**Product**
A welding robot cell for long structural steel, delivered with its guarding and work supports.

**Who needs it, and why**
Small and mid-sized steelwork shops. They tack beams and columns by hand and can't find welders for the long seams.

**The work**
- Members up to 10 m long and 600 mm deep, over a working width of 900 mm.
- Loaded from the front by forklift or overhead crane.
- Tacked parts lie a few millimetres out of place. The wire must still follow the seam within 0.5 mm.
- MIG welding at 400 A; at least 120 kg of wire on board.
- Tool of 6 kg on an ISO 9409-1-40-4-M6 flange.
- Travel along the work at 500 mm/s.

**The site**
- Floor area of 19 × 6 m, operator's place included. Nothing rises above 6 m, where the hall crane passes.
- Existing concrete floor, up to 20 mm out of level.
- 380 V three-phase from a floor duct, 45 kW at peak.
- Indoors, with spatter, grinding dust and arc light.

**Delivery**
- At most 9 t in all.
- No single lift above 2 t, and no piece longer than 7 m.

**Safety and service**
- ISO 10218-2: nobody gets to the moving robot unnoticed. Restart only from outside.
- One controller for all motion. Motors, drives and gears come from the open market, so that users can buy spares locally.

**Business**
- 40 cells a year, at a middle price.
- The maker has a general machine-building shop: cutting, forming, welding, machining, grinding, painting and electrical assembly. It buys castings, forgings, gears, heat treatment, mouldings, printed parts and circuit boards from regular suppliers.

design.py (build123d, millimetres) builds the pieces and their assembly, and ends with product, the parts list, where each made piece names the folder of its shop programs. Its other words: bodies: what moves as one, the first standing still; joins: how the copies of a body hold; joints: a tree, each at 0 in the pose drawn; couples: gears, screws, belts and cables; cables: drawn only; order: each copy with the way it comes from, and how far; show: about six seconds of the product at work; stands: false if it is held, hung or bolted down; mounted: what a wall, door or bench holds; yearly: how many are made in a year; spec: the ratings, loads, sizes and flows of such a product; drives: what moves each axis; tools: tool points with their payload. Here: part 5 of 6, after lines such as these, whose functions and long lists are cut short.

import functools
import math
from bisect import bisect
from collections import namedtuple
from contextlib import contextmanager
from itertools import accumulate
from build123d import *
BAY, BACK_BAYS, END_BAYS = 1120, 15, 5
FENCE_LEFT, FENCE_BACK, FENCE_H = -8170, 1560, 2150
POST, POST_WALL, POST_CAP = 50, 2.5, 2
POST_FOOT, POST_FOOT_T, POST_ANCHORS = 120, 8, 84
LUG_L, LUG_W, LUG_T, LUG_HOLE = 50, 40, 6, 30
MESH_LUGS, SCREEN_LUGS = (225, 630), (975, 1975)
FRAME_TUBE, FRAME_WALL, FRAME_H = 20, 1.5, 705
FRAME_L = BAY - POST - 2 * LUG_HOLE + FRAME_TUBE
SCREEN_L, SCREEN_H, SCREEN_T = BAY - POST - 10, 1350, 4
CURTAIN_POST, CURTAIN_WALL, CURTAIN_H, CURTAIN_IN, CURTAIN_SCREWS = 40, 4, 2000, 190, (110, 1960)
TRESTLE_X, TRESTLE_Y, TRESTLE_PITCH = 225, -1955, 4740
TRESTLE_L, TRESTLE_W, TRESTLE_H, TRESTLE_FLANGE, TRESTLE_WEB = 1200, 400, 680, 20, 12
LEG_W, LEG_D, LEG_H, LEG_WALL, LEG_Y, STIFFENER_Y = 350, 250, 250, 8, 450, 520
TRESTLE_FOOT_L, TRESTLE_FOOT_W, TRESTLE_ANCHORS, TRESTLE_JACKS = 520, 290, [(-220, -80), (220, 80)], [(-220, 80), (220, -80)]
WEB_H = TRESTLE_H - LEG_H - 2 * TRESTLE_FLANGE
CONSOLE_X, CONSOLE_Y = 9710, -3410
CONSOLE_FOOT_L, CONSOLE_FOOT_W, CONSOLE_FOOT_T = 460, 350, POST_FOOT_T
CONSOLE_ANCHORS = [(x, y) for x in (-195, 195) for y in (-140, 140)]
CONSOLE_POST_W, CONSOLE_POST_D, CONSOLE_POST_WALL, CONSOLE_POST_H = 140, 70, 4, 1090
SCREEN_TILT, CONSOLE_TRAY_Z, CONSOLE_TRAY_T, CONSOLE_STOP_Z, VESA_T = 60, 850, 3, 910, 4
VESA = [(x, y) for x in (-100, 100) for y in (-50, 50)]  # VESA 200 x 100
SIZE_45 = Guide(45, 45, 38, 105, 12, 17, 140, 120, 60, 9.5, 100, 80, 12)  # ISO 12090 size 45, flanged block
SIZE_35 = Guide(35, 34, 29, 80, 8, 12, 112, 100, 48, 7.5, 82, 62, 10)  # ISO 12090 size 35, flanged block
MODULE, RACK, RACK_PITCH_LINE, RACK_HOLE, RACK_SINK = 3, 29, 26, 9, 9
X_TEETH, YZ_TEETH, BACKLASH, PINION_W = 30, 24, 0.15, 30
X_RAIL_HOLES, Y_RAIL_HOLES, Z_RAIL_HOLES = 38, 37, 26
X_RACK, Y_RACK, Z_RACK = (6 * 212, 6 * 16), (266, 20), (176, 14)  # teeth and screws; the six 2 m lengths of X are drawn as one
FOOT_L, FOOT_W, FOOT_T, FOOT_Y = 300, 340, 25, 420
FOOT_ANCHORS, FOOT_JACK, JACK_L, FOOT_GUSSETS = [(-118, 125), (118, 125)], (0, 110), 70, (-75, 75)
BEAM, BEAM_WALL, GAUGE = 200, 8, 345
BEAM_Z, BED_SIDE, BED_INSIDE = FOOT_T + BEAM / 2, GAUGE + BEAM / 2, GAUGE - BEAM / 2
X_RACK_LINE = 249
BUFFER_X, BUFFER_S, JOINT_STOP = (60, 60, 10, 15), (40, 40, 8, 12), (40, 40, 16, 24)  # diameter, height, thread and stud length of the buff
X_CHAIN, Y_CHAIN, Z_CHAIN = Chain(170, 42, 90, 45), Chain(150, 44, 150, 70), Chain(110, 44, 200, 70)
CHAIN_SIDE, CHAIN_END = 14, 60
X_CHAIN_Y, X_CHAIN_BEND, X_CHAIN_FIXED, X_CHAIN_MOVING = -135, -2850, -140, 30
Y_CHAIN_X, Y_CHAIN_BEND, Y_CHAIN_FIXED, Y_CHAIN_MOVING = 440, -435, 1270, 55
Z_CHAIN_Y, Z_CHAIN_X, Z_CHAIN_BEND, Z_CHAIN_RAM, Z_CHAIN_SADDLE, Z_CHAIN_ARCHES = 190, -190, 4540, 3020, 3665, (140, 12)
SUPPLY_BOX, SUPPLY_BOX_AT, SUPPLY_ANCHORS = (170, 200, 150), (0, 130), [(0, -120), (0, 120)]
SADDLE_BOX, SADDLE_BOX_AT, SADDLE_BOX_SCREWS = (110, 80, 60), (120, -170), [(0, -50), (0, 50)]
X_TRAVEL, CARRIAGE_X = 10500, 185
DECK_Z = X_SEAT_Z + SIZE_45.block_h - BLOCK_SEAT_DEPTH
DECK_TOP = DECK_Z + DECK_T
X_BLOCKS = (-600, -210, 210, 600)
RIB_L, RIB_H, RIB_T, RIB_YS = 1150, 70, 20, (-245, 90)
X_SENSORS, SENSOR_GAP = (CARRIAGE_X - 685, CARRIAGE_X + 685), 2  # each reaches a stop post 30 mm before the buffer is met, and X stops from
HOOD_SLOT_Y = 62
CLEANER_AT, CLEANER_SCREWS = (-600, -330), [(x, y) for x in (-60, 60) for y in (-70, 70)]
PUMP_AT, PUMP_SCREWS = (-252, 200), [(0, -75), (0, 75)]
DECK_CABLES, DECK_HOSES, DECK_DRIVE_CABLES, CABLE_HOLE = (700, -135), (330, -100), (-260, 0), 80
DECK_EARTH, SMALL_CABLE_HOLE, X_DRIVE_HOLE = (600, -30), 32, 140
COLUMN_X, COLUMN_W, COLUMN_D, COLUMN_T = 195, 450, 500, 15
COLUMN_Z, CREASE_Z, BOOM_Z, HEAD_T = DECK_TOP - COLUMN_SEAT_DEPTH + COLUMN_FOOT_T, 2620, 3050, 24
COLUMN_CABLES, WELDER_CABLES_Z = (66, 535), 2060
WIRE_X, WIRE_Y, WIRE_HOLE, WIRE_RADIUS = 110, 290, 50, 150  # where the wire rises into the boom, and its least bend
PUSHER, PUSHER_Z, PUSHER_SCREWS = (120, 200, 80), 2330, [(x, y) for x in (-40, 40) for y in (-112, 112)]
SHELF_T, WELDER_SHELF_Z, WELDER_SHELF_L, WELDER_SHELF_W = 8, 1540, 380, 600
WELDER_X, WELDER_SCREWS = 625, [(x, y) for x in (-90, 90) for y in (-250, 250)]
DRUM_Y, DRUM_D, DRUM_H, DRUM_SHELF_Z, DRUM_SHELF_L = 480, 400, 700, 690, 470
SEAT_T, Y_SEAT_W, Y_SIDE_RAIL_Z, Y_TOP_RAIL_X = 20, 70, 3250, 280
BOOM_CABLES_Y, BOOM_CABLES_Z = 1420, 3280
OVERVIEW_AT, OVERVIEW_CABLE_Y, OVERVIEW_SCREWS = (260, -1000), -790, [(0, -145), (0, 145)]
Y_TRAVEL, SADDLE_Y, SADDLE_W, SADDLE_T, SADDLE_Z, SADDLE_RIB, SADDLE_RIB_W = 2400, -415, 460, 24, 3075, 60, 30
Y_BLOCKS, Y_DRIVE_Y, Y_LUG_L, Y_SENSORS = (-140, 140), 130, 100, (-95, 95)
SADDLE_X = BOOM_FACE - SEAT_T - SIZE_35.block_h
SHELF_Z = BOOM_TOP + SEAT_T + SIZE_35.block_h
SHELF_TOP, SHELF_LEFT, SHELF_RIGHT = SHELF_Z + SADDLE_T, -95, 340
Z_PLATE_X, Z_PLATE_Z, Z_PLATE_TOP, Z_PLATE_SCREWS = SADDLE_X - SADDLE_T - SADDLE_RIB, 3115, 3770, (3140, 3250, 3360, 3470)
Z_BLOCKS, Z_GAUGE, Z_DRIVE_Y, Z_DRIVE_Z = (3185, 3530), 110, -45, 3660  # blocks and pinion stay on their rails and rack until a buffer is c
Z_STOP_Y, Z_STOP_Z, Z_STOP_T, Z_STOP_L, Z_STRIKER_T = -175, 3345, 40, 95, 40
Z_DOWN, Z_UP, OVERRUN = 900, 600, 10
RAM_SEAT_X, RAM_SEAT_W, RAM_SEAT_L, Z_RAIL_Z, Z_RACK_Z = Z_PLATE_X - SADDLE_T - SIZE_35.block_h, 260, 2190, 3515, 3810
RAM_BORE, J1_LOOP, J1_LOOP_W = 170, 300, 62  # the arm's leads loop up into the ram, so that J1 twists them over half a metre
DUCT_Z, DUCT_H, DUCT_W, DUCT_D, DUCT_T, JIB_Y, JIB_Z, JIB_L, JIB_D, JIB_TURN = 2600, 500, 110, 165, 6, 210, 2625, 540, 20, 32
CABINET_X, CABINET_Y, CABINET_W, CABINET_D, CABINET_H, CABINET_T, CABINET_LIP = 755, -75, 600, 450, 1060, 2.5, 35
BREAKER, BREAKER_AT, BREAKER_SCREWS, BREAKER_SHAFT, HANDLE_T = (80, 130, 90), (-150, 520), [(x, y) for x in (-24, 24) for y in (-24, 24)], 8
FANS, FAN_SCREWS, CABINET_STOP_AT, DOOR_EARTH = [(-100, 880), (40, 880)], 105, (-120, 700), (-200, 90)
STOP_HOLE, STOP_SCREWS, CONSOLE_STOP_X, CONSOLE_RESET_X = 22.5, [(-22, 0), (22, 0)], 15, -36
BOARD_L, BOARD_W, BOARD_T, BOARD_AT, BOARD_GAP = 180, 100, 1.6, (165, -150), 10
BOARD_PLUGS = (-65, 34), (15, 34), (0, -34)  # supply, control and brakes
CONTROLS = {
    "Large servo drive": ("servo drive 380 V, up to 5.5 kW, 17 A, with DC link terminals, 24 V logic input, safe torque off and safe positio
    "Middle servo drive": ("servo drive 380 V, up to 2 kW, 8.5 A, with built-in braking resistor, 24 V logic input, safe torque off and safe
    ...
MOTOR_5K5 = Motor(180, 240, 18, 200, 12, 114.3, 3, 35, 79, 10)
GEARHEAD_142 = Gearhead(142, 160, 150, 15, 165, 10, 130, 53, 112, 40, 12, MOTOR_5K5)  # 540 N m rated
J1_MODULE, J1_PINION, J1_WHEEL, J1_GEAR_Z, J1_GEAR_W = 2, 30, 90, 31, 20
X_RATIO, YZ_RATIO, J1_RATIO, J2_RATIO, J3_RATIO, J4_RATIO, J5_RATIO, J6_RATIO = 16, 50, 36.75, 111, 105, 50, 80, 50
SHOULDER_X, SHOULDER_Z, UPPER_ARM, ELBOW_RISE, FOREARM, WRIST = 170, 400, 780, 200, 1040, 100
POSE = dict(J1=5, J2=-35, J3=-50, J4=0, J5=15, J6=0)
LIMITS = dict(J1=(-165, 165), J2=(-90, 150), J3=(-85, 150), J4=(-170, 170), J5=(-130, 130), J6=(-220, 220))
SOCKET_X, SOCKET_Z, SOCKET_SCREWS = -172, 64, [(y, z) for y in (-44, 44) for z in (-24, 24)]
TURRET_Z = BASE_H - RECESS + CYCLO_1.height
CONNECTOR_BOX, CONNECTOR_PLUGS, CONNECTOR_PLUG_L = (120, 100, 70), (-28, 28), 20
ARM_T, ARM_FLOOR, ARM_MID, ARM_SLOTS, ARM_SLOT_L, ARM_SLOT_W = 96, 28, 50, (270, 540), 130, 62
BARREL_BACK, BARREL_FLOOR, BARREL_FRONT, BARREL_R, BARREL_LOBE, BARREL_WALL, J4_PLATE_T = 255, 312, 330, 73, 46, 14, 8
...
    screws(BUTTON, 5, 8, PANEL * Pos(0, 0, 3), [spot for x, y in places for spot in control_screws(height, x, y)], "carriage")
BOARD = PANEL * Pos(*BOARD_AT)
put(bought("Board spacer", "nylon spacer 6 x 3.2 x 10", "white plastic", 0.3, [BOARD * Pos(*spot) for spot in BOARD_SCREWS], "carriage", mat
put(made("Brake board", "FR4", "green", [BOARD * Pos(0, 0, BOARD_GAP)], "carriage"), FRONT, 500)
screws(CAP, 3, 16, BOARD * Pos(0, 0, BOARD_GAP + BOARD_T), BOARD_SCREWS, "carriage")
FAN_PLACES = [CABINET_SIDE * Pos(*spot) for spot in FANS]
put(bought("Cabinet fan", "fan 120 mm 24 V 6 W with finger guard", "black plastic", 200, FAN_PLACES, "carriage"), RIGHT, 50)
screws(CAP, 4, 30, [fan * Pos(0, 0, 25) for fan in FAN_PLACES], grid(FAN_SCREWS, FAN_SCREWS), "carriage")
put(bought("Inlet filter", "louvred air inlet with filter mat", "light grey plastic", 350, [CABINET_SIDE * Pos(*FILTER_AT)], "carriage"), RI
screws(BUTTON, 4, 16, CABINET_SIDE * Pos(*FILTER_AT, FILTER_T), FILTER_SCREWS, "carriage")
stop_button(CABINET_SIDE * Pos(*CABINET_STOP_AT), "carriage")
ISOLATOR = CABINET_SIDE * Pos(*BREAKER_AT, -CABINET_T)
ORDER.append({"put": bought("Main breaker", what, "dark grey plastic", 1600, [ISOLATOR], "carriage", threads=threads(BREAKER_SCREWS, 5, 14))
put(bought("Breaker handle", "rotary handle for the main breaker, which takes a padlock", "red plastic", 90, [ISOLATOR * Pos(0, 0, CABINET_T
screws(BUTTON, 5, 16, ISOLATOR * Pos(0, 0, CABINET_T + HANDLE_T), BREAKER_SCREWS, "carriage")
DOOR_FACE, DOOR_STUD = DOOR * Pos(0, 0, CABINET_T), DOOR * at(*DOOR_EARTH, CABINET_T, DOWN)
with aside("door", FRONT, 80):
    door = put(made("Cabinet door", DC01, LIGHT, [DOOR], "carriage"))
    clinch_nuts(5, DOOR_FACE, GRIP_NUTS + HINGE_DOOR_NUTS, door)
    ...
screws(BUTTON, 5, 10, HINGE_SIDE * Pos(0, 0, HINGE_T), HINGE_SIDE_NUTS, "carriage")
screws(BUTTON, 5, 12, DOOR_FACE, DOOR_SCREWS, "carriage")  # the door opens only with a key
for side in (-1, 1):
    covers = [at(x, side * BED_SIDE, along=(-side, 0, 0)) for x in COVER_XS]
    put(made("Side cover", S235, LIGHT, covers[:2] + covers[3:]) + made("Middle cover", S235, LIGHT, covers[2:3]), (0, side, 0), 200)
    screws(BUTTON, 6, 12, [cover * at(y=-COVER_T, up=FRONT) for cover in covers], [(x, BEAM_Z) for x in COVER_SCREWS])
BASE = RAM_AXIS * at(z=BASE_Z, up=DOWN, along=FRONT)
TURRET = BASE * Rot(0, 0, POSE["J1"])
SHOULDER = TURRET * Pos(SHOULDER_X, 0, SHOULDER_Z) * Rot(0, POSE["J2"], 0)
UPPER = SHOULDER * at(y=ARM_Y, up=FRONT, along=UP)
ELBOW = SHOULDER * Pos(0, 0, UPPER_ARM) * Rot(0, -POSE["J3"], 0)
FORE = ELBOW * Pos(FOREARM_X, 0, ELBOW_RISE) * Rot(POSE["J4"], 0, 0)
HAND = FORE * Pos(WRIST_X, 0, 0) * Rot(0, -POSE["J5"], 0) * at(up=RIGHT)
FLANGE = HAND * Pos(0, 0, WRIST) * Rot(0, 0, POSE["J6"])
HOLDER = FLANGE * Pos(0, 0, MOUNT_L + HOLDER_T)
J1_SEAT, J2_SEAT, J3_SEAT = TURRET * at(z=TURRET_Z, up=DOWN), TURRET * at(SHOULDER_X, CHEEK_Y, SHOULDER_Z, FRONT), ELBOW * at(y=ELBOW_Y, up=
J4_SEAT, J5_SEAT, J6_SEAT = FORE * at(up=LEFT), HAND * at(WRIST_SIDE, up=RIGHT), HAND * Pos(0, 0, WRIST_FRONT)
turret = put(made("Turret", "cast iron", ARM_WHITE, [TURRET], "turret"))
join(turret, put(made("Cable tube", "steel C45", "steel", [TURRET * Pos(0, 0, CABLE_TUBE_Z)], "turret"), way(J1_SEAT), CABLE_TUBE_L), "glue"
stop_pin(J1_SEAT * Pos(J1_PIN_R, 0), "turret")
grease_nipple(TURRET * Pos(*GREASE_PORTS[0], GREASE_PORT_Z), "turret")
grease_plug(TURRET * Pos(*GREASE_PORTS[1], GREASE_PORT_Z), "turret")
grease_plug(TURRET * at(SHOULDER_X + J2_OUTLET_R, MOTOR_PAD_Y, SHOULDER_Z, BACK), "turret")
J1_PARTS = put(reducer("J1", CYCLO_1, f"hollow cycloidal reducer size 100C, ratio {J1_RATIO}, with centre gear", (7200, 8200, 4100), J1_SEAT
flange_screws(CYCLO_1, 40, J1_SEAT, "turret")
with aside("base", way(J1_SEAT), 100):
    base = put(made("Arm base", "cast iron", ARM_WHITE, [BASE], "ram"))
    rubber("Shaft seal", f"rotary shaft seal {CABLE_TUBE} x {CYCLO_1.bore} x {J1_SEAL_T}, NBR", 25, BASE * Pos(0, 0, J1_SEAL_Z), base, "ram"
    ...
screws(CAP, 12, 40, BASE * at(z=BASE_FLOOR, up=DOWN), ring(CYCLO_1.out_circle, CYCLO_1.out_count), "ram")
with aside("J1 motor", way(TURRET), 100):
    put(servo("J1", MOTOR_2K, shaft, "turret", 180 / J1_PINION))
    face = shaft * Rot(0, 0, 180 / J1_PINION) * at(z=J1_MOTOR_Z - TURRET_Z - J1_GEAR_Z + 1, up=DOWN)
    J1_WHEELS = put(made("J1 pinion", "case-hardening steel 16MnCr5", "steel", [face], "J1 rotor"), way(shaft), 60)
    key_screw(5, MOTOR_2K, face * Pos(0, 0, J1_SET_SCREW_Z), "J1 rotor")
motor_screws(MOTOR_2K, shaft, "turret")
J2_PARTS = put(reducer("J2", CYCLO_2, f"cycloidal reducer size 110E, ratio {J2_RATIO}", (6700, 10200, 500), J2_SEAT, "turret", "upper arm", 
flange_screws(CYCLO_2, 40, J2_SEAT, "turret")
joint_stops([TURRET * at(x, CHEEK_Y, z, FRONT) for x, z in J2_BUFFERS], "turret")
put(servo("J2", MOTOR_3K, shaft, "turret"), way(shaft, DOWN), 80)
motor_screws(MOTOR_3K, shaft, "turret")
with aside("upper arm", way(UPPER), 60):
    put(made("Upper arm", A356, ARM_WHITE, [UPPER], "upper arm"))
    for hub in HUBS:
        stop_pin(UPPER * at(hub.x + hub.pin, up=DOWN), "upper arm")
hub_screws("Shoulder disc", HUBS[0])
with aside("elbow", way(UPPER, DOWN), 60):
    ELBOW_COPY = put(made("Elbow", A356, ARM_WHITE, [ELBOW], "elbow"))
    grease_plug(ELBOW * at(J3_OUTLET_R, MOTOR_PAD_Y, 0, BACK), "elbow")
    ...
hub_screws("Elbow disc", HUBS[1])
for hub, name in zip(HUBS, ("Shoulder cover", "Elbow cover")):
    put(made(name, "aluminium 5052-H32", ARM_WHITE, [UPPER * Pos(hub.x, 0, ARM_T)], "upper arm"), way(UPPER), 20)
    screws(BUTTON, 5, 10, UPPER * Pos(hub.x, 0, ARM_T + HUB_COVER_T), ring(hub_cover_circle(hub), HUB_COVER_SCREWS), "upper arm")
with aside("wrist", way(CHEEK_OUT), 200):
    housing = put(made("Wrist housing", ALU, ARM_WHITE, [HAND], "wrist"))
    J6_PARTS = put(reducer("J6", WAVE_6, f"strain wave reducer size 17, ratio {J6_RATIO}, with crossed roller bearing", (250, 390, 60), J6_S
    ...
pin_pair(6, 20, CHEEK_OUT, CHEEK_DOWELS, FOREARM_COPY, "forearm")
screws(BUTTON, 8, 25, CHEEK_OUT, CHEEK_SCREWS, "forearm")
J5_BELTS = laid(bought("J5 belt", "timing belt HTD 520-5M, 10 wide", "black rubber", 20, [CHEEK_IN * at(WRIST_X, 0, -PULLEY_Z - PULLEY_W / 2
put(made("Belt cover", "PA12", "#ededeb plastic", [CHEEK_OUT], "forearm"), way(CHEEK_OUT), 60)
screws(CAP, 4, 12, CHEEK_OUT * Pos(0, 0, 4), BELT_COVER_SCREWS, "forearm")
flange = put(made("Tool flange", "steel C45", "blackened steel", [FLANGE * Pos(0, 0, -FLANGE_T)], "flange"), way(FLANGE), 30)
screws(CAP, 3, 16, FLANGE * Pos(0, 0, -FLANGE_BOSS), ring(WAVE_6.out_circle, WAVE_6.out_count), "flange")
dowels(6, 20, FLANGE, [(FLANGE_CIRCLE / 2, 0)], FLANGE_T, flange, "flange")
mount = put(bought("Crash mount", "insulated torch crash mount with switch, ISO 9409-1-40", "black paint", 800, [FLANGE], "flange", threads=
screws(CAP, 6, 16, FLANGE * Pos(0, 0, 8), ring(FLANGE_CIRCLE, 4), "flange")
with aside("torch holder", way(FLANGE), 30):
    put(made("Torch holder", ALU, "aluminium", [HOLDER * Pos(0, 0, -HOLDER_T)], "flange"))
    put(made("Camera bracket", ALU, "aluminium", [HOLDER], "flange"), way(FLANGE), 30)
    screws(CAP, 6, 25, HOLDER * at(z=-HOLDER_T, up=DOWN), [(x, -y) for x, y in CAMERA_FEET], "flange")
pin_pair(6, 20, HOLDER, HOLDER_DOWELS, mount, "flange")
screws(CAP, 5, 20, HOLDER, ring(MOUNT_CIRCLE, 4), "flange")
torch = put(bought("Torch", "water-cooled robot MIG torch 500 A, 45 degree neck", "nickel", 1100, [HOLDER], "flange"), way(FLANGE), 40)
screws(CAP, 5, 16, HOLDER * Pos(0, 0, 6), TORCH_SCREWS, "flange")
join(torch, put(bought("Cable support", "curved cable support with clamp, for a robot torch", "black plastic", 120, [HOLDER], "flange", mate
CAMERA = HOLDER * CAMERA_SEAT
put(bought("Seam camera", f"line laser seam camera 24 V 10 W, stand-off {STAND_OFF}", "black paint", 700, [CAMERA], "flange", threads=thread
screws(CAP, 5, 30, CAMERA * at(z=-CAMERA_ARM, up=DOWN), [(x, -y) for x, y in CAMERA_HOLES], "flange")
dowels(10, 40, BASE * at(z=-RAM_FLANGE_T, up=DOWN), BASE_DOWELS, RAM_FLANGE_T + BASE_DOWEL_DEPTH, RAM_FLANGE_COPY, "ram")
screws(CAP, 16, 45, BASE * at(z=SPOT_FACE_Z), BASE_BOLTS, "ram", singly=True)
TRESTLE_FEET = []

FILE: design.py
for k, x in enumerate(row(TRESTLE_PITCH, 3, TRESTLE_X)):
    trestle, web_z = at(x, TRESTLE_Y), LEG_H + TRESTLE_FLANGE
    with aside(f"trestle {k + 1}"):
        web = put(made("Trestle web", S235, BLACK, [trestle * at(-TRESTLE_WEB / 2, 0, web_z, RIGHT)]))
        flanges = [put(made("Trestle flange", S235, BLACK, [trestle * at(z=z, along=BACK)]), direction)[0] for z, direction in ((LEG_H, DOWN), (web_z + WEB_H, UP))]
        join(web, flanges)
        for side in (-1, 1):
            ribs = put(made("Trestle stiffener", S235, BLACK, [trestle * at(side * TRESTLE_WEB / 2, y + side * TRESTLE_WEB / 2, web_z, (0, -side, 0), (side, 0, 0)) for y in row(STIFFENER_Y, 3)]), (side, 0, 0))
            for other in web + flanges:
                join([other], ribs)
        legs = put(made("Trestle leg", S355, BLACK, [trestle * Pos(0, y, FOOT_T) for y in (-LEG_Y, LEG_Y)]), DOWN)
        join(flanges[:1], legs)
        feet = put(made("Trestle foot", S235, BLACK, [trestle * Pos(0, y) for y in (-LEG_Y, LEG_Y)]), DOWN)
        join(legs, feet)
        TRESTLE_FEET += feet
put(listed("Nut M20", {"bought": "ISO4032 M20"}, [foot * Pos(*spot, FOOT_T) for foot in PLACES["Trestle foot"] for spot in TRESTLE_JACKS], "bed"), UP, 30)
screws(HEX, 20, JACK_L, [foot * Pos(0, 0, JACK_L) for foot in PLACES["Trestle foot"]], TRESTLE_JACKS)  # levelling screws, as under the bed
anchors(20, FOOT_T, TRESTLE_FEET, PLACES["Trestle foot"], TRESTLE_ANCHORS)

# ---- fence: up the left end, along the back and down the right end; the cell lies on the -y side of each bay
FENCE_RIGHT, FENCE_FRONT = FENCE_LEFT + BACK_BAYS * BAY, FENCE_BACK - END_BAYS * BAY
BAYS = ([at(FENCE_LEFT, FENCE_FRONT + k * BAY, along=BACK) for k in range(END_BAYS)] + [at(FENCE_LEFT + k * BAY, FENCE_BACK) for k in range(BACK_BAYS)]
        + [at(FENCE_RIGHT, FENCE_BACK - k * BAY, along=FRONT) for k in range(END_BAYS)])
POSTS = BAYS + [at(FENCE_RIGHT, FENCE_FRONT)]  # each is welded to its foot and lugs in the shop, though the order builds it in place
CURTAINS = [at(FENCE_LEFT + CURTAIN_IN, FENCE_FRONT + 15), at(FENCE_RIGHT - CURTAIN_IN, FENCE_FRONT + 15, along=LEFT)]
FENCE_FEET = put(made("Fence foot", S235, YELLOW, POSTS + CURTAINS))
posts = put(made("Fence post", S235, YELLOW, [post * Pos(0, 0, POST_FOOT_T) for post in POSTS]))
short_posts = put(made("Curtain post", S235, YELLOW, [post * Pos(0, 0, POST_FOOT_T) for post in CURTAINS]))
join(FENCE_FEET, posts + short_posts)
lug = lambda bay, end, z: bay * at((BAY - end * (BAY - POST)) / 2, -FRAME_TUBE / 2 - LUG_T * (end < 0), z, (0, -end, 0), (end, 0, 0))
for end, owners in ((1, posts[:-1]), (-1, posts[1:])):
    join(owners, put(made("Fence lug", S235, YELLOW, [lug(bay, end, z) for bay in BAYS for z in MESH_LUGS + SCREEN_LUGS]), UP, 45))
join(posts, put(bought("Post plug", "plastic plug for 50 square tube", "#dcae1e plastic", 12, [post * Pos(0, 0, FENCE_H - POST_CAP) for post in POSTS], material="HDPE"), UP, 30), "press")
join(short_posts, put(bought("Curtain plug", "plastic plug for 40 square tube", "grey plastic", 8, [post * Pos(0, 0, CURTAIN_H - POST_CAP) for post in CURTAINS], material="HDPE"), UP, 30), "press")
anchors(12, POST_FOOT_T, FENCE_FEET, POSTS + CURTAINS, grid(POST_ANCHORS, POST_ANCHORS))
FRAME_MIDDLE = sum(MESH_LUGS) / 2
for k, bay in enumerate(BAYS):
    panel = bay * at(BAY / 2, 0, FRAME_MIDDLE, FRONT)
    with aside(f"mesh panel {k + 1}", way(bay, BACK), 100):
        bars = put(made("Frame rail", S235, BLACK, [panel * at(0, side * (FRAME_H - FRAME_TUBE) / 2, along=(-side, 0, 0)) for side in (-1, 1)]))
        stiles = put(made("Frame stile", S235, BLACK, [panel * at(side * (FRAME_L - FRAME_TUBE) / 2, 0, along=(0, side, 0)) for side in (-1, 1)]), way(panel), 50)
        mesh = put(bought("Fence mesh", "welded wire mesh 50 x 50 x 3, cut to size", "#b4b4b8 paint", 1500, [panel], material=S235), way(panel), 50)
        for bar in bars:
            join([bar], stiles + mesh)
for side in (BAYS[:END_BAYS], BAYS[END_BAYS:-END_BAYS], BAYS[-END_BAYS:]):
    outside = lambda y, z: [bay * at(BAY / 2, y, z, BACK, LEFT) for bay in side]
    lugs = lambda zs: grid(BAY - POST - 2 * LUG_HOLE, zs[1] - zs[0])
    screws(BUTTON, 6, 8, outside(FRAME_WALL - FRAME_TUBE / 2, FRAME_MIDDLE), lugs(MESH_LUGS), deep=FRAME_TUBE)
    put(made("Arc screen", "PC", "#2f2322 plastic", outside(-FRAME_TUBE / 2, sum(SCREEN_LUGS) / 2)), way(side[0], BACK), 100)
    heads = [face * Pos(*spot) for face in outside(SCREEN_T - FRAME_TUBE / 2, sum(SCREEN_LUGS) / 2) for spot in lugs(SCREEN_LUGS)]
    put(bought("Flanged screw", "flanged button screw ISO 7380-2 M6x10", "zinc steel", 4, heads, threads=threads([(0, 0)], 6, 10, male=True)), way(heads[0]), 20)
for post in CURTAINS:
    face = post * at(CURTAIN_POST / 2, 0, sum(CURTAIN_SCREWS) / 2, RIGHT)
    put(bought("Light curtain", "safety light curtain 24 V, type 4, 1800 high, resolution 30 mm, sender or receiver, range 20 m", YELLOW, 2000, [face]), way(face), 50)
    screws(BUTTON, 4, 8, face * Pos(0, 0, 3), [(0, z - sum(CURTAIN_SCREWS) / 2) for z in CURTAIN_SCREWS])

# ---- console; it too is welded in the shop
CONSOLE = at(CONSOLE_X, CONSOLE_Y, along=BACK)  # its operator looks along the cell
SCREEN = CONSOLE * Pos(0, 0, CONSOLE_FOOT_T + CONSOLE_POST_H) * Rot(SCREEN_TILT, 0, 0)
CONSOLE_FOOT = put(made("Console foot", S235, GREY, [CONSOLE]))
post = put(made("Console post", S235, WHITE, [CONSOLE * Pos(0, 0, CONSOLE_FOOT_T)]))
join(post, CONSOLE_FOOT + put(made("Console tray", S235, GREY, [CONSOLE * Pos(0, -CONSOLE_POST_D / 2, CONSOLE_TRAY_Z)]), RIGHT) + put(made("Screen plate", S235, WHITE, [SCREEN]), way(SCREEN), 50))
anchors(12, CONSOLE_FOOT_T, CONSOLE_FOOT, [CONSOLE], CONSOLE_ANCHORS)
bush(SMALL_CABLE_HOLE, 15, CONSOLE * at(0, CONSOLE_POST_D / 2, CONSOLE_FOOT_T + 40, BACK), post, "bed")
stop_button(CONSOLE * at(CONSOLE_STOP_X, -CONSOLE_POST_D / 2, CONSOLE_STOP_Z, FRONT), "bed")
RESET = CONSOLE * at(CONSOLE_RESET_X, -CONSOLE_POST_D / 2, CONSOLE_STOP_Z, FRONT, UP)
put(bought("Reset button", "push button 22 mm on a plate, 24 V, one normally open contact", "blue plastic", 30, [RESET]), RIGHT, 50)
screws(BUTTON, 4, 8, RESET * Pos(0, 0, 2), STOP_SCREWS)
put(bought("Panel PC", "industrial panel PC 18.5 in, touch screen, 24 V 60 W", "#26262a plastic", 5200, [SCREEN * Pos(0, 0, VESA_T)], threads=threads(VESA, 5, 12, at(up=DOWN))), way(SCREEN), 60)
screws(CAP, 5, 14, SCREEN * at(up=DOWN), VESA)


def copies(name, piece):
    return [place * piece for place in PLACES[name]]


# ======================================================================== cables and hoses
CABLES, WORLD = [], Location()
TORCH_CABLE, CORE = 22, 12  # a water-cooled torch cable, and a single chain core of 25 mm2
GREY_SHEATH, BLACK_SHEATH = "light grey plastic", "black rubber"
# What runs along the boom: its diameter, its spot in the round holes, its lane across the Z chain and its layer toward the inside of a bend; each lies Y_LANES further out in the Y chain
Strand = namedtuple("Strand", "d spot lane layer radius", defaults=[None])
SPOTS, Y_LANES = ring(54, 9, 0), 20
J2_LOOP, J3_LOOP = 260, 130  # how far the arm's leads loop out on the motors' side of J2 and J3
FEEDER_LOOP_XS, FEEDER_LOOP = (880, 940), 860  # where along the upper arm the feeder's lines turn back, and how far behind it
ARM_POWER, ARM_SIGNALS = Strand(20, SPOTS[0], -30, -7), Strand(16, SPOTS[4], -11, -9)
SADDLE_POWER, SADDLE_SIGNALS, GREASE = Strand(16, SPOTS[2], -72, 0), Strand(12, SPOTS[3], -55, -5), Strand(4, (-12, 0), -55, 10)
WELD_CURRENT, WATER_OUT, WATER_BACK = Strand(20, SPOTS[7], 29, -7), Strand(10, SPOTS[6], 29, 10), Strand(10, SPOTS[8], 7, 8)  # the lead has 95 mm2
GAS, FEEDER_CONTROL, WIRE_LINER = Strand(8, SPOTS[1], -30, 10), Strand(8, SPOTS[5], -11, 8), Strand(14, (0, 0), 7, -8, WIRE_RADIUS)  # the wire runs on rollers in its liner


def run(link, corners, frame=WORLD, radius=None):
    return link, [c if isinstance(c, Vector) else (frame * Pos(*c)).position for c in corners], radius


def into(place, reach):
    """The last two corners of a cable that ends square on a plug."""
    return [(place * Pos(0, 0, z)).position for z in (reach, 0)]


def out_of(place, reach):
    return into(place, reach)[::-1]


def cable(d, *runs, finish=GREY_SHEATH):
    """Each run is tied to one link, in straight lines with round corners; from one run to the next the cable is free."""
    through = []
    for link, spots, radius in runs:
        ways = [(b - a).normalized() for a, b in zip(spots, spots[1:])]
        cuts = [0, *((radius or 3.5 * d) * math.tan(math.radians(a.get_angle(b)) / 2) for a, b in zip(ways, ways[1:])), 0]
        rooms = [min(1, ((b - a).length - 1) / max(p + q, 1e-6)) for a, b, p, q in zip(spots, spots[1:], cuts, cuts[1:])]
        stops = [(spots[0], ways[0])]
        for k in range(1, len(ways)):
            cut = cuts[k] * min(rooms[k - 1], rooms[k])
            stops += [(spots[k] - ways[k - 1] * cut, ways[k - 1]), (spots[k] + ways[k] * cut, ways[k])] * (cut > 0.5)
        through += [[link, [round(v, 1) for v in spot], [round(v, 4) for v in heading]] for spot, heading in stops + [(spots[-1], ways[-1])]]
    CABLES.append({"d": d, "finish": finish, "through": through})


def servo_plug(axis, k):
    return AXES[f"{axis} rotor"][1] * motor_plugs(SERVOS[axis])[k]


def control_plug(name, k, copy=0):
    _, width, height, depth, _, places = CONTROLS[name]
    return PANEL * Pos(places[copy][0] - width / 2 + 15, places[copy][1] + k * height / 3, depth + 12)


# ---- in the cabinet, the leads cross in front of the units
def lead(d, start, end):
    depth = 240 + 5 * (len(CABLES) % 9)
    front = lambda place: (PANEL * Pos(*tuple((PANEL.inverse() * place).position)[:2], depth)).position
    cable(d, run("carriage", [start.position, front(start), front(end), end.position]))


DRIVES = dict(zip(("X", "Z", "J2", "Y", "J1", "J3", "J4", "J5", "J6"), [(f"{size} servo drive", k) for size in ("Large", "Middle", "Small") for k in range(3)]))
drive_plug = lambda axis, k: control_plug(DRIVES[axis][0], k, DRIVES[axis][1])
STRIP, ON_BOARD = [control_plug("Terminal strip", k) for k in (-1, 0, 1)], [BOARD * Pos(*spot, BOARD_GAP + 14) for spot in BOARD_PLUGS]
breaker_terminal = lambda side, k: ISOLATOR * at(0, side * BREAKER[1] / 2, -BREAKER[2] * (k + 1) / 4, (0, side, 0))
cable(20, run("carriage", out_of(breaker_terminal(1, 1), 150) + into(control_plug("Branch breakers", 1), 200)))
for end in (control_plug("Mains filter", 0), STRIP[0], DOOR_STUD * Pos(0, 0, 16)):
    lead(7, control_plug("Earth bar", 0), end)
EARTH_HEAD = at(z=WASHER[8][2] + 8)
cable(7, run("carriage", out_of(control_plug("Earth bar", -1), 90) + into(ON_DECK * Pos(*DECK_EARTH) * EARTH_HEAD, 60)))
lead(14, control_plug("Branch breakers", 0), control_plug("Mains filter", -1))
lead(8, control_plug("Branch breakers", -1), control_plug("Control supply", -1))
lead(10, control_plug("Control supply", 1), control_plug("Fuse block", -1))
FUSED = control_plug("Fuse block", 1)
for end in (control_plug("Motion controller", -1), control_plug("Zone monitor", -1), control_plug("Safety relay", 1), STRIP[2]):
    lead(6, FUSED, end)
# Two contactors in series feed the drives, and by their fourth poles the brakes; two more feed the welder, and by their fourth poles the torch cleaner
for first, mains, load, low_load in ((0, control_plug("Mains filter", 1), control_plug("Drive breakers", 0), ON_BOARD[0]), (2, control_plug("Branch breakers", -1), STRIP[0], STRIP[2])):
    contactor = lambda k, second: control_plug("Contactor", k, first + second)
    for start, end in ((mains, contactor(-1, 0)), (contactor(1, 0), contactor(-1, 1)), (contactor(1, 1), load)):
        lead(14, start, end)
    for start, end in ((FUSED, contactor(0, 0)), (contactor(0, 0), contactor(0, 1)), (contactor(0, 1), low_load)):
        lead(6, start, end)
    for second in (0, 1):
        lead(6, control_plug("Safety relay", -1), contactor(0, second))  # coil and mirror contact
for end in (control_plug("Zone monitor", 0), STRIP[2]):
    lead(6, control_plug("Safety relay", 0), end)
lead(8, control_plug("Motion controller", 0), ON_BOARD[1])
lead(8, control_plug("Motion controller", 0), STRIP[2])  # sensors, console, and the welder's fieldbus
lead(10, ON_BOARD[2], STRIP[1])
lead(6, control_plug("Motion controller", 1), control_plug("Zone monitor", 1))
for k, (axis, before) in enumerate(zip(DRIVES, [control_plug("Zone monitor", 1), *[drive_plug(axis, 0) for axis in DRIVES]])):
    lead((14, 11, 9)[k // 3], control_plug("Drive breakers", 1 - k // 3), drive_plug(axis, 1))  # 6, 2.5 and 1.5 mm2
    lead(6, before, drive_plug(axis, 0))
    lead(10, drive_plug(axis, -1), STRIP[1])
for end in (drive_plug("X", 1), drive_plug("J2", 1), control_plug("Braking resistor", 0)):  # the DC link of the large drives, and its resistor
    lead(10, drive_plug("Z", 1), end)
for axis, before in zip(DRIVES, [FUSED, *[drive_plug(axis, 1) for axis in DRIVES]]):  # 24 V for the drives' logic and encoders, which stays on when the contactors drop
    lead(6, before, drive_plug(axis, 1))
for fan in FAN_PLACES:
    cable(6, run("carriage", out_of(FUSED, 140) + [(CABINET_X + 160, CABINET_Y - 70, fan.position.Z)] + into(fan * at(up=DOWN), 70)))
cable(4, run("carriage", out_of(X_TAILS[1], 50) + [(X_SENSORS[1], CABINET_Y - 120, X_TAILS[1].position.Z + 50)] + into(STRIP[2], 190)))
cable(6, run("carriage", out_of(control_plug("Safety relay", 0), 170) + into(CABINET_SIDE * at(*CABINET_STOP_AT, -30, DOWN), 70)))

# ---- on the floor, along the fence, and under the bed to its supply box
BOX_FRONT, BOX_BACK = [SUPPLY_BOX_AT[1] + y for y in both(SUPPLY_BOX[0])]


def to_supply(lane):
    x = SUPPLY_BOX_AT[0] + 20 * lane
    return [(x, FENCE_BACK - 80 - 10 * lane, 4), (x, BOX_BACK + 130, 4), (x, BOX_BACK + 60, 16), (x, BOX_BACK, 16)]


def along_fence(x, lane, start=FENCE_FRONT + 200):
    x -= math.copysign(80 + 10 * lane, x)
    return [(x, start, 4), (x, FENCE_BACK - 80 - 10 * lane, 4)]


for lane, post, x in zip((0, 4), CURTAINS, (FENCE_LEFT, FENCE_RIGHT)):
    start = (post * Pos(CURTAIN_POST / 2 + 18, 0, CURTAIN_SCREWS[0] + 12)).position
    cable(6, run("bed", [start, (start.X, start.Y, 60), (start.X, FENCE_FRONT + 150, 20)] + along_fence(x, lane) + to_supply(lane)))
CONSOLE_INSIDE = [(0, 0, CONSOLE_FOOT_T + 40), (0, 120, CONSOLE_FOOT_T + 40), (0, 220, 4), (0, CONSOLE_X - FENCE_RIGHT - 60, 4)]
cable(8, run("bed", out_of(SCREEN * at(z=VESA_T, up=DOWN), 25) + [(0, 5, CONSOLE_STOP_Z + 60), (0, 15, 300)] + CONSOLE_INSIDE, CONSOLE),
      run("bed", along_fence(FENCE_RIGHT, 2, CONSOLE_Y + 150) + to_supply(2)))
for lane, button, x in ((1, CONSOLE_STOP_X, 8), (3, CONSOLE_RESET_X, -8)):
    cable(5, run("bed", [(button, -5, CONSOLE_STOP_Z), (button, 18, CONSOLE_STOP_Z), (x, 0, 300)] + [(x, y, z) for _, y, z in CONSOLE_INSIDE], CONSOLE),
          run("bed", along_fence(FENCE_RIGHT, lane, CONSOLE_Y + 150) + to_supply(lane)))
for screw in BED_EARTHS:
    cable(7, run("bed", [(math.copysign(SUPPLY_BOX[1] / 2, screw.position.X), BED_INSIDE - 60, BEAM_Z)] + into(screw * EARTH_HEAD, 50)))


# ---- through the X chain, side by side: three phases and earth, control, network, shielding gas, and the weld return in four cores
X_LANES = row(12.8, 11)


def x_chain(d, k, onward):
    y, low, high, apex = X_CHAIN_Y + X_LANES[k], X_FIXED.position.Z, X_MOVING.position.Z, X_CHAIN_BEND - X_CHAIN.radius
    cable(d, run("bed", [(20 - X_LANES[k], BOX_FRONT, low), (20 - X_LANES[k], y, low), (apex, y, low), (apex, y, high), (X_CHAIN_BEND + 2, y, high)], radius=X_CHAIN.radius),
          run("carriage", [(X_CHAIN_MOVING - CHAIN_END, y, high), (X_CHAIN_MOVING + 40, y, high), (X_CHAIN_MOVING + 190, y, 235)] + onward), finish=BLACK_SHEATH)


def up_through(hole, dx, dy, top):
    return [(hole[0] + dx, hole[1] + dy, z) for z in (235, top)]


def welder_lane(k):
    return COLUMN_X - 20 + 20 * (k % 4), 55 + 24 * (k // 4)

def to_welder(k, lane):
    """From a lane in the column through its back, to the k-th of twelve sockets on the welder's rear face."""
    dx, dz = ring(68, 12, 0)[k]
    x, z, far = WELDER_X + row(44, 4)[k % 4], WELDER_SHELF_Z + row(60, 3, 480)[k // 4], 400 + 14 * k
    return [(*lane, WELDER_CABLES_Z + dz), *[(COLUMN_X + dx, y, WELDER_CABLES_Z + dz) for y in (200, far)], (x, far, z), (x, WELDER_SIDE[1][0], z)]


for k, dy in enumerate(row(14, 4)):
    x_chain(CORE, k, up_through(DECK_CABLES, 12, dy, 440 + 16 * k) + (into(breaker_terminal(-1, k), 200) if k < 3 else into(control_plug("Earth bar", 1), 130)))
    x_chain(CORE, 7 + k, up_through(DECK_HOSES, 0, dy, 480) + [(*welder_lane(2 + k), 690)] + to_welder(2 + k, welder_lane(2 + k)))
for d, k, dy in ((10, 4, -8), (7, 5, 8)):
    x_chain(d, k, up_through(DECK_CABLES, 27, dy, 530 + 2 * dy) + into(STRIP[1] * Pos(40, 2 * dy, -12), 130))
x_chain(10, 6, up_through(DECK_HOSES, 18, 0, 480) + [(*welder_lane(6), 690)] + to_welder(6, welder_lane(6)))

# ---- under the deck to the X drive, the lubrication pump, the torch cleaner and the left limit switch
PUMP_PLUG = ON_DECK * at(PUMP_AT[0], PUMP_AT[1] - 60, 150, FRONT)
CLEANER_WAY = [(-340, HOOD_SLOT_Y, DECK_TOP + 8), (CLEANER_AT[0], HOOD_SLOT_Y, DECK_TOP + 8)] + into(ON_DECK * at(CLEANER_AT[0], CLEANER_AT[1] + 90, 25, BACK), 40)
for d, start, (dx, dy), top, ending in (
    (16, drive_plug("X", -1), (-22, 0), 410, into(servo_plug("X", 0), 90)), (8, drive_plug("X", 0), (-16, -20), 400, into(servo_plug("X", 1), 60)),
    (6, STRIP[0], (-16, 20), 440, into(PUMP_PLUG, 60)), (6, STRIP[2], (-4, -30), 375, CLEANER_WAY), (4, STRIP[2], (-4, 31), 412, into(X_TAILS[0], 40)),
):
    under = [(DECK_CABLES[0] - 130, DECK_DRIVE_CABLES[1] + dy, 250), (DECK_DRIVE_CABLES[0], DECK_DRIVE_CABLES[1] + dy, 250), (DECK_DRIVE_CABLES[0], DECK_DRIVE_CABLES[1] + dy, top)]
    down = [(DECK_CABLES[0] + dx, DECK_CABLES[1] + dy, z) for z in (440, 250)]
    cable(d, run("carriage", [start.position, (start.position.X, DECK_CABLES[1] - 40, start.position.Z)] + down + under + ending))


# ---- up the column, along the boom, and through the Y and Z chains
def riser(spot):
    return COLUMN_X + spot[0], spot[1]


def from_strip(spot, lane):
    y, z = COLUMN_CABLES[0] + spot[1], COLUMN_CABLES[1] + spot[0]
    return [(STRIP[1].position.X - 15, y, z), (lane[0], y, z), (*lane, 720)]


def y_chain(line, start, rise=None):
    """start leads to where the line rises into the boom."""
    rise, x, r = rise or riser(line.spot), Y_CHAIN_X + Y_LANES + line.lane, Y_CHAIN.radius - line.layer
    y, z, low = BOOM_CABLES_Y + line.spot[1], BOOM_CABLES_Z + line.spot[0], Y_LOW + line.layer
    landing = [(x, Y_CHAIN_FIXED + (-30 if line.radius else 20), low), (x, Y_CHAIN_FIXED - CHAIN_END, low)]
    return (run("carriage", start + [(*rise, z), (rise[0], y, z), (x, y, z)] + landing, radius=line.radius),
            run("saddle", [(x, Y_CHAIN_BEND + 2, low), (x, Y_CHAIN_BEND - r, low), (x, Y_CHAIN_BEND - r, low + 2 * r), (x, Y_CHAIN_MOVING - 10, low + 2 * r)], radius=r))


def off_y_chain(line, x, z):
    """Out of the Y chain's end and across the saddle to x."""
    lane, tip, high = Y_CHAIN_X + Y_LANES + line.lane, Y_CHAIN_MOVING - SADDLE_Y, Y_MOVING.position.Z - line.layer
    return [(lane, tip, high), (lane, tip + WIRE_RADIUS + line.lane, high), (x, tip + WIRE_RADIUS + line.lane, z)]


def z_chain(line, onward):
    """Over the arch and down into the ram's duct; onward starts with the height at which the line turns out of it."""
    y, r, start = Z_CHAIN_Y + line.lane, Z_CHAIN.radius - line.layer, 30
    x, z = Z_CHAIN_X + r, Z_CHAIN_SADDLE - (line.radius or 3.5 * line.d) + min(line.lane - 10, 0)
    arch = [(Z_CHAIN_X + polar(r, start)[0], y, Z_CHAIN_BEND + polar(r, start)[1]), (Z_CHAIN_X + r * math.tan(math.radians(45 - start / 2)), y, Z_CHAIN_BEND + r), (Z_CHAIN_X - r, y, Z_CHAIN_BEND + r)]
    return (run("saddle", off_y_chain(line, x, max(z, SHELF_TOP)) + [(x, y, z), (x, y, Z_CHAIN_SADDLE + 2)], SADDLE, line.radius),
            run("ram", [(x - 3, y, Z_CHAIN_BEND + dz) for dz in (30, 32)], SADDLE), run("ram", arch + [(Z_CHAIN_X - r, y, Z_CHAIN_RAM)], SADDLE, r),
            run("ram", [(Z_CHAIN_X - r, y, z) for z in (Z_CHAIN_RAM - 50, onward[0])] + onward[1:], SADDLE, line.radius))


for d, k, spot in ((20, 0, SPOTS[7]), (8, 1, SPOTS[8])):  # the welder's mains, and its fieldbus from the controller
    cable(d, run("carriage", from_strip(spot, welder_lane(k)) + to_welder(k, welder_lane(k))))
cable(8, run("carriage", from_strip((0, 0), (COLUMN_X, 0)) + [(COLUMN_X, 0, BOOM_Z + 80), (OVERVIEW_AT[0], OVERVIEW_CABLE_Y, BOOM_Z + 80), (OVERVIEW_AT[0], OVERVIEW_CABLE_Y, BOOM_Z - 35), (OVERVIEW_AT[0], OVERVIEW_AT[1] + 130, BOOM_Z - 35)]))
for d, x in ((12, -30), (12, 0), (10, 30)):  # water to and from the cooler, and its supply
    cable(d, run("carriage", [(WELDER_X + x, WELDER_SIDE[1][0], WELDER_SHELF_Z + 120), (WELDER_X + x, 350, WELDER_SHELF_Z + 120), (WELDER_X + x, 350, DECK_TOP + 330)]))
for line, side in ((SADDLE_POWER, -1), (SADDLE_SIGNALS, 1)):
    x, y, z = 280 + 10 * side, SADDLE_BOX_AT[1] - 12 * side, SHELF_TOP + 35
    cable(line.d, *y_chain(line, from_strip(line.spot, riser(line.spot))), run("saddle", off_y_chain(line, x, z) + [(x, y, z), (SADDLE_BOX_AT[0] + SADDLE_BOX[0] / 2, y, z)], SADDLE), finish=BLACK_SHEATH)
for line, x in zip((ARM_POWER, ARM_SIGNALS), CONNECTOR_PLUGS):
    plug = BASE * at(SOCKET_X, 0, SOCKET_Z, LEFT, FRONT) * Pos(x, 0, CONNECTOR_BOX[2] + CONNECTOR_PLUG_L)
    cable(line.d, *y_chain(line, from_strip(line.spot, riser(line.spot))), *z_chain(line, [DUCT_Z - 20, (plug * Pos(0, -110, 90)).position] + into(plug, 90)), finish=BLACK_SHEATH)

# ---- current, water, gas and the feeder's control go from the welder to the ram's duct, and hang from there to the feeder in a loop behind the arm, which has slack for J1 to J3
FEEDER_IN, FEEDER_OUT = FEEDER * at(-105, -25, 45, LEFT), FEEDER * at(118, -25, 45, RIGHT)
for line, k, (dy, dz) in ((WATER_OUT, 7, (16, 0)), (WELD_CURRENT, 8, (0, 0)), (WATER_BACK, 9, (11, 11)), (GAS, 10, (0, 15)), (FEEDER_CONTROL, 11, (-11, 11))):
    loop = run("upper arm", [(x - dy, FEEDER_LOOP - dy, dz - 190) for x in FEEDER_LOOP_XS], UPPER)
    cable(line.d, *y_chain(line, to_welder(k, riser(line.spot))[::-1]), *z_chain(line, [DUCT_Z - 20]), loop, run("elbow", into(FEEDER * at(-105, 25 + dy, 30 + dz, LEFT), 90)))

# ---- the wire: the push feeder draws it from the drum and drives it up into the boom; it leaves the ram along the jib, and hangs from its tip to the feeder
PUSHER_ENDS = [(WIRE_X, WIRE_Y, PUSHER_Z + z) for z in both(PUSHER[1])]
drum_top = DRUM_SHELF_Z + DRUM_H + 330
cable(WIRE_LINER.d, run("carriage", [(COLUMN_X, DRUM_Y, drum_top - 10), (COLUMN_X, DRUM_Y, drum_top + 60), (WIRE_X, WIRE_Y, PUSHER_ENDS[0][2] - 150), PUSHER_ENDS[0]], radius=WIRE_RADIUS))
cable(6, run("carriage", out_of(PUSHER_SEAT * at(PUSHER[0] / 2, 0, 60, RIGHT), 60) + into(WELDER * at(0, WELDER_SIDE[1][0], 620, BACK), 90)))  # its supply and control
droop = [(JIB * Pos(JIB_L + WIRE_RADIUS, 0, (JIB_D + WIRE_LINER.d) / 2 - down)).position for down in (0, 200)]
loop = run("upper arm", [(1050, 330, -850), (1440, 190, -850), (1390, 220, -340), (1270, 180, -240)], UPPER, WIRE_RADIUS)
cable(WIRE_LINER.d, *y_chain(WIRE_LINER, PUSHER_ENDS[1:], (WIRE_X, WIRE_Y)), *z_chain(WIRE_LINER, [droop[0].Z, *droop]), loop, run("elbow", into(FEEDER_IN, 90)))

# ---- from the saddle box to the Y and Z drives and their limit switches
box_top = lambda x, y: JUNCTION * Pos(x, y, SADDLE_BOX[2])
for k, d in enumerate((12, 8)):
    plug = servo_plug("Y", k)
    cable(d, run("saddle", out_of(box_top(40, -25 * k), 50) + [(292 + 14 * k, SADDLE_BOX_AT[1], SHELF_TOP + 110), (292 + 14 * k, Y_DRIVE_Y, SHELF_TOP + 70)] + into(plug, 50 + 14 * k), SADDLE))
    plug = servo_plug("Z", k)
    cable(d, run("saddle", [box_top(-25 + 35 * k, 20).position, (SADDLE_BOX_AT[0] - 25 + 35 * k, SADDLE_BOX_AT[1] + 20, Z_DRIVE_Z + 135)] + into(plug, 48), SADDLE))
for k, tail in enumerate(Y_TAILS + Z_TAILS):
    x, y = (Z_PLATE_X + SHELF_LEFT) / 2, tail.position.Y - SADDLE_Y
    lane = [(x, y, tail.position.Z), (x, y, SHELF_TOP + 25 + 6 * k)] if k < 2 else [(x + 20, y, tail.position.Z), (x, y + 4 * k, SHELF_Z - 60), (x, y + 4 * k, SHELF_TOP + 25 + 6 * k)]
    cable(4, run("saddle", [tail.position] + lane + [(-70, SADDLE_BOX_AT[1] + 8 * k, SHELF_TOP + 25 + 6 * k)] + [(SADDLE_BOX_AT[0] - SADDLE_BOX[0] / 2, SADDLE_BOX_AT[1] + 8 * k, SHELF_TOP + 25 + 6 * k)], SADDLE))

# ---- grease: one line to the X guides and one to the saddle; their branches to the other blocks and the pinions aren't drawn
from_pump = lambda k: [(PUMP_PLUG * Pos(16 + 8 * k, -90)).position, (DECK_DRIVE_CABLES[0] + 24, DECK_DRIVE_CABLES[1] - 12 * k, DECK_TOP + 60), (DECK_DRIVE_CABLES[0] + 24, DECK_DRIVE_CABLES[1] - 12 * k, 228)]
x, z = DECK_DRIVE_CABLES[0] + 24, DECK_Z - 13
cable(4, run("carriage", from_pump(0) + [(x, RIB_YS[1] + 40, 228), (x, X_RACK_LINE - 50, z), (x, GAUGE, z), (CARRIAGE_X + X_BLOCKS[0] + SIZE_45.block_l / 2, GAUGE, z)]))
corners = off_y_chain(GREASE, Y_TOP_RAIL_X, SHELF_Z - 5)
cable(GREASE.d, *y_chain(GREASE, from_pump(1) + [(DECK_HOSES[0] - 25, DECK_DRIVE_CABLES[1] - 12, 228)] + up_through(DECK_HOSES, -25, 0, 480) + [(*riser(GREASE.spot), 690)]),
      run("saddle", corners + [(Y_TOP_RAIL_X, Y_BLOCKS[1] + SIZE_35.block_l / 2, SHELF_Z - 5)], SADDLE), finish=BLACK_SHEATH)


# ---- in the arm: through the J1 cable tube, inside the upper arm, and through the guard tubes of J4 and J5; the plugs at the elbow, which free the J4 belt, aren't drawn
def from_connector(angle, onward=True):
    """Up into the ram in a loop, and from its top, where the lead is tied, down the J1 axis; onward, round the end of the J2 motor in a loop with slack for the joint's range."""
    x, y = polar(16, angle)
    z, top = SOCKET_Z - 8 + x, -J1_LOOP
    loop = [(x + 60, y + J2_LOOP, SHOULDER_Z + 20 - y), (x + 110, y + J2_LOOP + 20, SHOULDER_Z + 170 + y), (x + 105, J2_LOOP - 50, SHOULDER_Z + 175 + y)]
    over = [(x - 10, y + 45, TURRET_Z + 170 - y), *loop] if onward else []
    return (run("ram", [(SOCKET_X, y, z), (x - J1_LOOP_W, y, z), (x - J1_LOOP_W, y, top), (x, y, top), (x, y, top + 40)], BASE),
            run("turret", [(x, y, TURRET_Z + 60), (x, y, TURRET_Z + 100)] + over, TURRET))


def in_upper_arm(y, z):
    lean = 70 - z / 2
    return run("upper arm", [(ARM_SLOTS[0] - 5 - lean, y, -45), (ARM_SLOTS[0] + z / 2 + 15, y, z), (ARM_SLOTS[1] - z / 2 - 15, y, z), (ARM_SLOTS[1] + 5 + lean, y, -45)], UPPER)


def elbow_loop(x, y):
    """Out past the J3 motor, with slack for the joint's range."""
    return [(x - 65, y + J3_LOOP - 50, -125), (x - 70, y + J3_LOOP, -125)]


def past_elbow(y, x=125):
    return elbow_loop(x, y) + [(x + 10, y + J3_LOOP, -30), (x + 10, y, -20), (x, y, 60)]


def in_forearm(y, z, onward):
    return run("elbow", past_elbow(45 + y) + [(150, 45 + y, ELBOW_RISE + z), (170, y, ELBOW_RISE + z), (BARREL_BACK, y, ELBOW_RISE + z)], ELBOW), run("forearm", [(20, y, z), (250, y, z)] + onward, FORE)


for k, d in enumerate((9, 5)):
    cable(d, *from_connector(140 - 26 * k, False), run("turret", [(-10, 30, TURRET_Z + 125), (-30, 100 + 15 * k, TURRET_Z + 160), (-200, 100 + 15 * k, TURRET_Z + 170)] + into(servo_plug("J1", k), 45), TURRET))
    cable(d, *from_connector(85 - 26 * k, False), run("turret", [(5, 30, TURRET_Z + 125), (60, 100 + 60 * k, SHOULDER_Z), (70, 100 + 60 * k, SHOULDER_Z + 130)] + into(servo_plug("J2", k), 45), TURRET))
for k, d in enumerate((6, 4)):
    cable(d + 1, *from_connector(35 - 22 * k), in_upper_arm(-24 + 6.5 * k, 34), run("elbow", elbow_loop(110, 20 + 10 * k) + [(-110, 80 + 45 * k, -100)] + into(servo_plug("J3", k), 40), ELBOW))
    cable(d, *from_connector(350 - 18 * k), in_upper_arm(-11 + 5.5 * k, 34), run("elbow", past_elbow(45 + 8 * k, 140) + [(160, 55 + 8 * k, ELBOW_RISE)] + into(servo_plug("J4", k), 22 + 8 * k), ELBOW))
    cable(d, *from_connector(312 - 18 * k), in_upper_arm(5.5 * k, 34), *in_forearm(5, 7 * k - 3, into(servo_plug("J5", k), 50)))
    z, over = 7 * k - 3, FOREARM_SIDE + WRIST_CHEEK_T + 30
    wrist = [(WRIST_SIDE + 20, z, 0), (WRIST_SIDE, z, 0)] + ([(33, z, 2), (33, 11, -8), (33, 0, -22), (33, 0, -31)] if k else [servo_plug("J6", 0).position])
    cable(d, *from_connector(274 - 18 * k), in_upper_arm(11 + 5.5 * k, 34),
          *in_forearm(-5, z, [(390, -24, z), (CHEEK_CABLE_X, -24, z), (CHEEK_CABLE_X, over, z), (WRIST_X, over, z), (WRIST_X, FOREARM_SIDE + 10, z)]), run("wrist", wrist, HAND))

# ---- outside the forearm: the torch's cable stands in an arch with slack for J4 to J6, and leaves the torch by its curved support; the leads of camera and crash switch are tied to it
SUPPORT_END = HOLDER * Pos(SUPPORT_AXIS.position) * Rot(-SUPPORT_TURN, 0, 0) * at(0, SUPPORT_R, up=DOWN)


def torch_arch(dy):
    return run("forearm", [(x, 420 + dy, -380) for x in (330, 390)], FORE)


cable(TORCH_CABLE, run("elbow", out_of(FEEDER_OUT, 45) + [(BARREL_BACK, 125, ELBOW_RISE)], ELBOW), torch_arch(0), run("flange", into(SUPPORT_END, 30)))
for d, angle, side, ending in ((6, 234, 1, [(58, -50, 30)] + into(CAMERA * at(-20, CAMERA_L, CAMERA_H / 2, BACK), 40)), (4, 216, -1, [(0, -70, -50), (0, -MOUNT_D / 2, -50)])):
    beside = [(SUPPORT_END * Pos(side * 18, 0, 30)).position, (side * 30, TORCH_Z, -50)]
    cable(d, *from_connector(angle), in_upper_arm(37 - 2.5 * d, 34), run("elbow", past_elbow(95 + d, 150) + [(BARREL_BACK, 125 + 8 * side, ELBOW_RISE - 20)], ELBOW), torch_arch(15 * side), run("flange", beside + ending, HOLDER))


# ======================================================================== axes and drives
def hinge(name, on, moves, place, direction=UP, **words):
    return {"name": name, "type": "hinge", "on": on, "moves": moves, "at": point(place, 0, 0, 0), "axis": way(place, direction), **words}


def arm_joint(name, on, moves, place, direction=UP):
    return hinge(name, on, moves, place, direction, range=[limit - POSE[name] for limit in LIMITS[name]])


def slide(name, on, moves, spot, direction, low, high, **words):
    return {"name": name, "type": "slide", "on": on, "moves": moves, "at": list(spot), "axis": list(direction), "range": [low, high], **words}


def geared(follows, drive, ratio, parts, driven=1):
    """parts are a reducer's case, output and input; driven says which of the first two turns with the joint."""
    return {"follows": follows, "drive": drive, "ratio": ratio, "between": [parts[2], parts[driven]], "unit": True}


def racked(axis, wheel, bar, teeth, sign):
    return {"follows": f"{axis} pinion", "drive": axis, "ratio": sign * 360 / (math.pi * MODULE * teeth), "between": [wheel[0], bar]}


def drive(axis, rated, peak, speed):
    return {"joint": axis, "by": ROTORS[axis], "rated": rated, "peak": peak, "speed": speed, "brake": True}


AXES.update({"J1 input": ("turret", J1_SEAT), "J4 input": ("elbow", J4_SEAT), "J5 input": ("forearm", J5_SEAT)})
JOINTS = [
    slide("X", "bed", "carriage", (CARRIAGE_X, 0, DECK_Z), RIGHT, -X_TRAVEL / 2 - CARRIAGE_X, X_TRAVEL / 2 - CARRIAGE_X),
    slide("Y", "carriage", "saddle", (SADDLE_X, SADDLE_Y, Y_SIDE_RAIL_Z), BACK, -Y_TRAVEL / 2 - SADDLE_Y, Y_TRAVEL / 2 - SADDLE_Y),
    slide("Z", "saddle", "ram", (RAM_SEAT_X, SADDLE_Y, Z_STOP_Z), UP, -Z_DOWN, Z_UP, after={"Y": -700}),  # the arm goes right down only in front of the carriage
    arm_joint("J1", "ram", "turret", TURRET * Pos(0, 0, TURRET_Z)),
    arm_joint("J2", "turret", "upper arm", SHOULDER, BACK),
    arm_joint("J3", "upper arm", "elbow", ELBOW, FRONT),
    arm_joint("J4", "elbow", "forearm", FORE, RIGHT),
    arm_joint("J5", "forearm", "wrist", HAND, LEFT),
    arm_joint("J6", "wrist", "flange", FLANGE),
    *[hinge(name, link, name, place) for name, (link, place) in AXES.items()],
]
COUPLES = [
    racked("X", X_WHEEL, X_RACKS[0], X_TEETH, 1), geared("X rotor", "X pinion", -X_RATIO, X_HEAD),
    racked("Y", Y_WHEEL, Y_RACKS[0], YZ_TEETH, 1), geared("Y rotor", "Y pinion", -YZ_RATIO, Y_HEAD),
    racked("Z", Z_WHEEL, Z_RACKS[0], YZ_TEETH, 1), geared("Z rotor", "Z pinion", -YZ_RATIO, Z_HEAD),
    geared("J1 input", "J1", J1_RATIO, J1_PARTS),
    {"follows": "J1 rotor", "drive": "J1 input", "ratio": -J1_WHEEL / J1_PINION, "between": [J1_WHEELS[0], J1_PARTS[2]]},
    geared("J2 rotor", "J2", -J2_RATIO, J2_PARTS),
    geared("J3 rotor", "J3", -J3_RATIO, J3_PARTS),
    geared("J4 input", "J4", J4_RATIO, J4_PARTS, 0),
    {"follows": "J4 rotor", "drive": "J4 input", "between": J4_WHEELS[::-1], "belt": J4_BELTS[0]},
    geared("J5 input", "J5", J5_RATIO, J5_PARTS, 0),
    {"follows": "J5 rotor", "drive": "J5 input", "between": J5_WHEELS[::-1], "belt": J5_BELTS[0]},
    geared("J6 rotor", "J6", -J6_RATIO, J6_PARTS),
]

if __name__ == "__main__":
    assembly = Compound(children=[
        *copies("Bed beam", make_bed_beam()),  # Bed beam
        *copies("Nut bar", make_nut_bar()),  # Nut bar
        *copies("Bed tie", make_bed_tie()),  # Bed tie
        *copies("Bed foot", make_bed_foot()),  # Bed foot
        *copies("Foot gusset", make_foot_gusset()),  # Foot gusset
        *copies("Front seat", make_front_seat()),  # Front seat
        *copies("Back seat", make_back_seat()),  # Back seat
        *copies("Bed end", make_bed_end()),  # Bed end
        *copies("Stop bar", make_stop_bar()),  # Stop bar
        *copies("Stop post", make_stop_post()),  # Stop post
        *copies("X tray", make_x_tray()),  # X tray
        *copies("Glide channel", make_glide_channel()),  # Glide channel
        *copies("Left back seat", make_left_back_seat()),  # Left back seat
        *copies("Splice plate", make_splice_plate()),  # Splice plate
        *copies("Nut M20", nut(20, 30, 18)),  # Nut M20
        *copies("Anchor M20", anchor(20, FOOT_T)),  # Anchor M20
        *copies("Buffer 60", buffer(*BUFFER_X)),  # Buffer 60
        *copies("Washer M8", washer(8)),  # Washer M8
        *copies("X rail", rail(SIZE_45, X_RAIL_HOLES)),  # X rail
        *copies("X rack", rack(X_RACK)),  # X rack
        *copies("X guide block", guide_block(SIZE_45)),  # X guide block
        *copies("Supply box", boxed_unit(*SUPPLY_BOX, SUPPLY_ANCHORS, 12, POST_FOOT_T)),  # Supply box
        *copies("Anchor M12", anchor(12, POST_FOOT_T)),  # Anchor M12
        *copies("X chain", drag_chain(X_CHAIN, X_RUN)),  # X chain
        *copies("X chain end", drag_chain(X_CHAIN, CHAIN_END)),  # X chain end
        *copies("Lock nut M6", lock_nut(6, 10, 7)),  # Lock nut M6
        *copies("Deck", make_deck()),  # Deck
        *copies("Deck rib", make_deck_rib()),  # Deck rib
        *copies("X striker", make_x_striker()),  # X striker
        *copies("Proximity switch", make_proximity_switch()),  # Proximity switch
        *copies("Switch nut", nut(12, 17, 4)),  # Switch nut
        *copies("Cable bush 80x35", cable_bush(80, 35)),  # Cable bush 80x35
        *copies("Drive plate", make_drive_plate()),  # Drive plate
        *copies("Washer M16", washer(16)),  # Washer M16
        *copies("Gearhead 142 case", gearhead_case(GEARHEAD_142)),  # Gearhead 142 case
        *copies("Gearhead 142 output", gearhead_output(GEARHEAD_142)),  # Gearhead 142 output
        *copies("Gearhead 142 input", gearhead_input(GEARHEAD_142)),  # Gearhead 142 input
        *copies("X pinion", make_x_pinion()),  # X pinion
        *copies("Servo 5.5 kW stator", motor_case(MOTOR_5K5)),  # Servo 5.5 kW stator
        *copies("Servo 5.5 kW rotor", motor_rotor(MOTOR_5K5)),  # Servo 5.5 kW rotor
        *copies("Column back", make_column_back()),  # Column back
        *copies("Column side", make_column_side()),  # Column side
        *copies("Diaphragm", make_diaphragm()),  # Diaphragm
        *copies("Column front", make_column_front()),  # Column front
        *copies("Column foot", make_column_foot()),  # Column foot
        *copies("Column gusset", make_column_gusset()),  # Column gusset
        *copies("Side gusset", make_side_gusset()),  # Side gusset
        *copies("Head side", make_head_side()),  # Head side
        *copies("Head front", make_head_front()),  # Head front
        *copies("Head back", make_head_back()),  # Head back
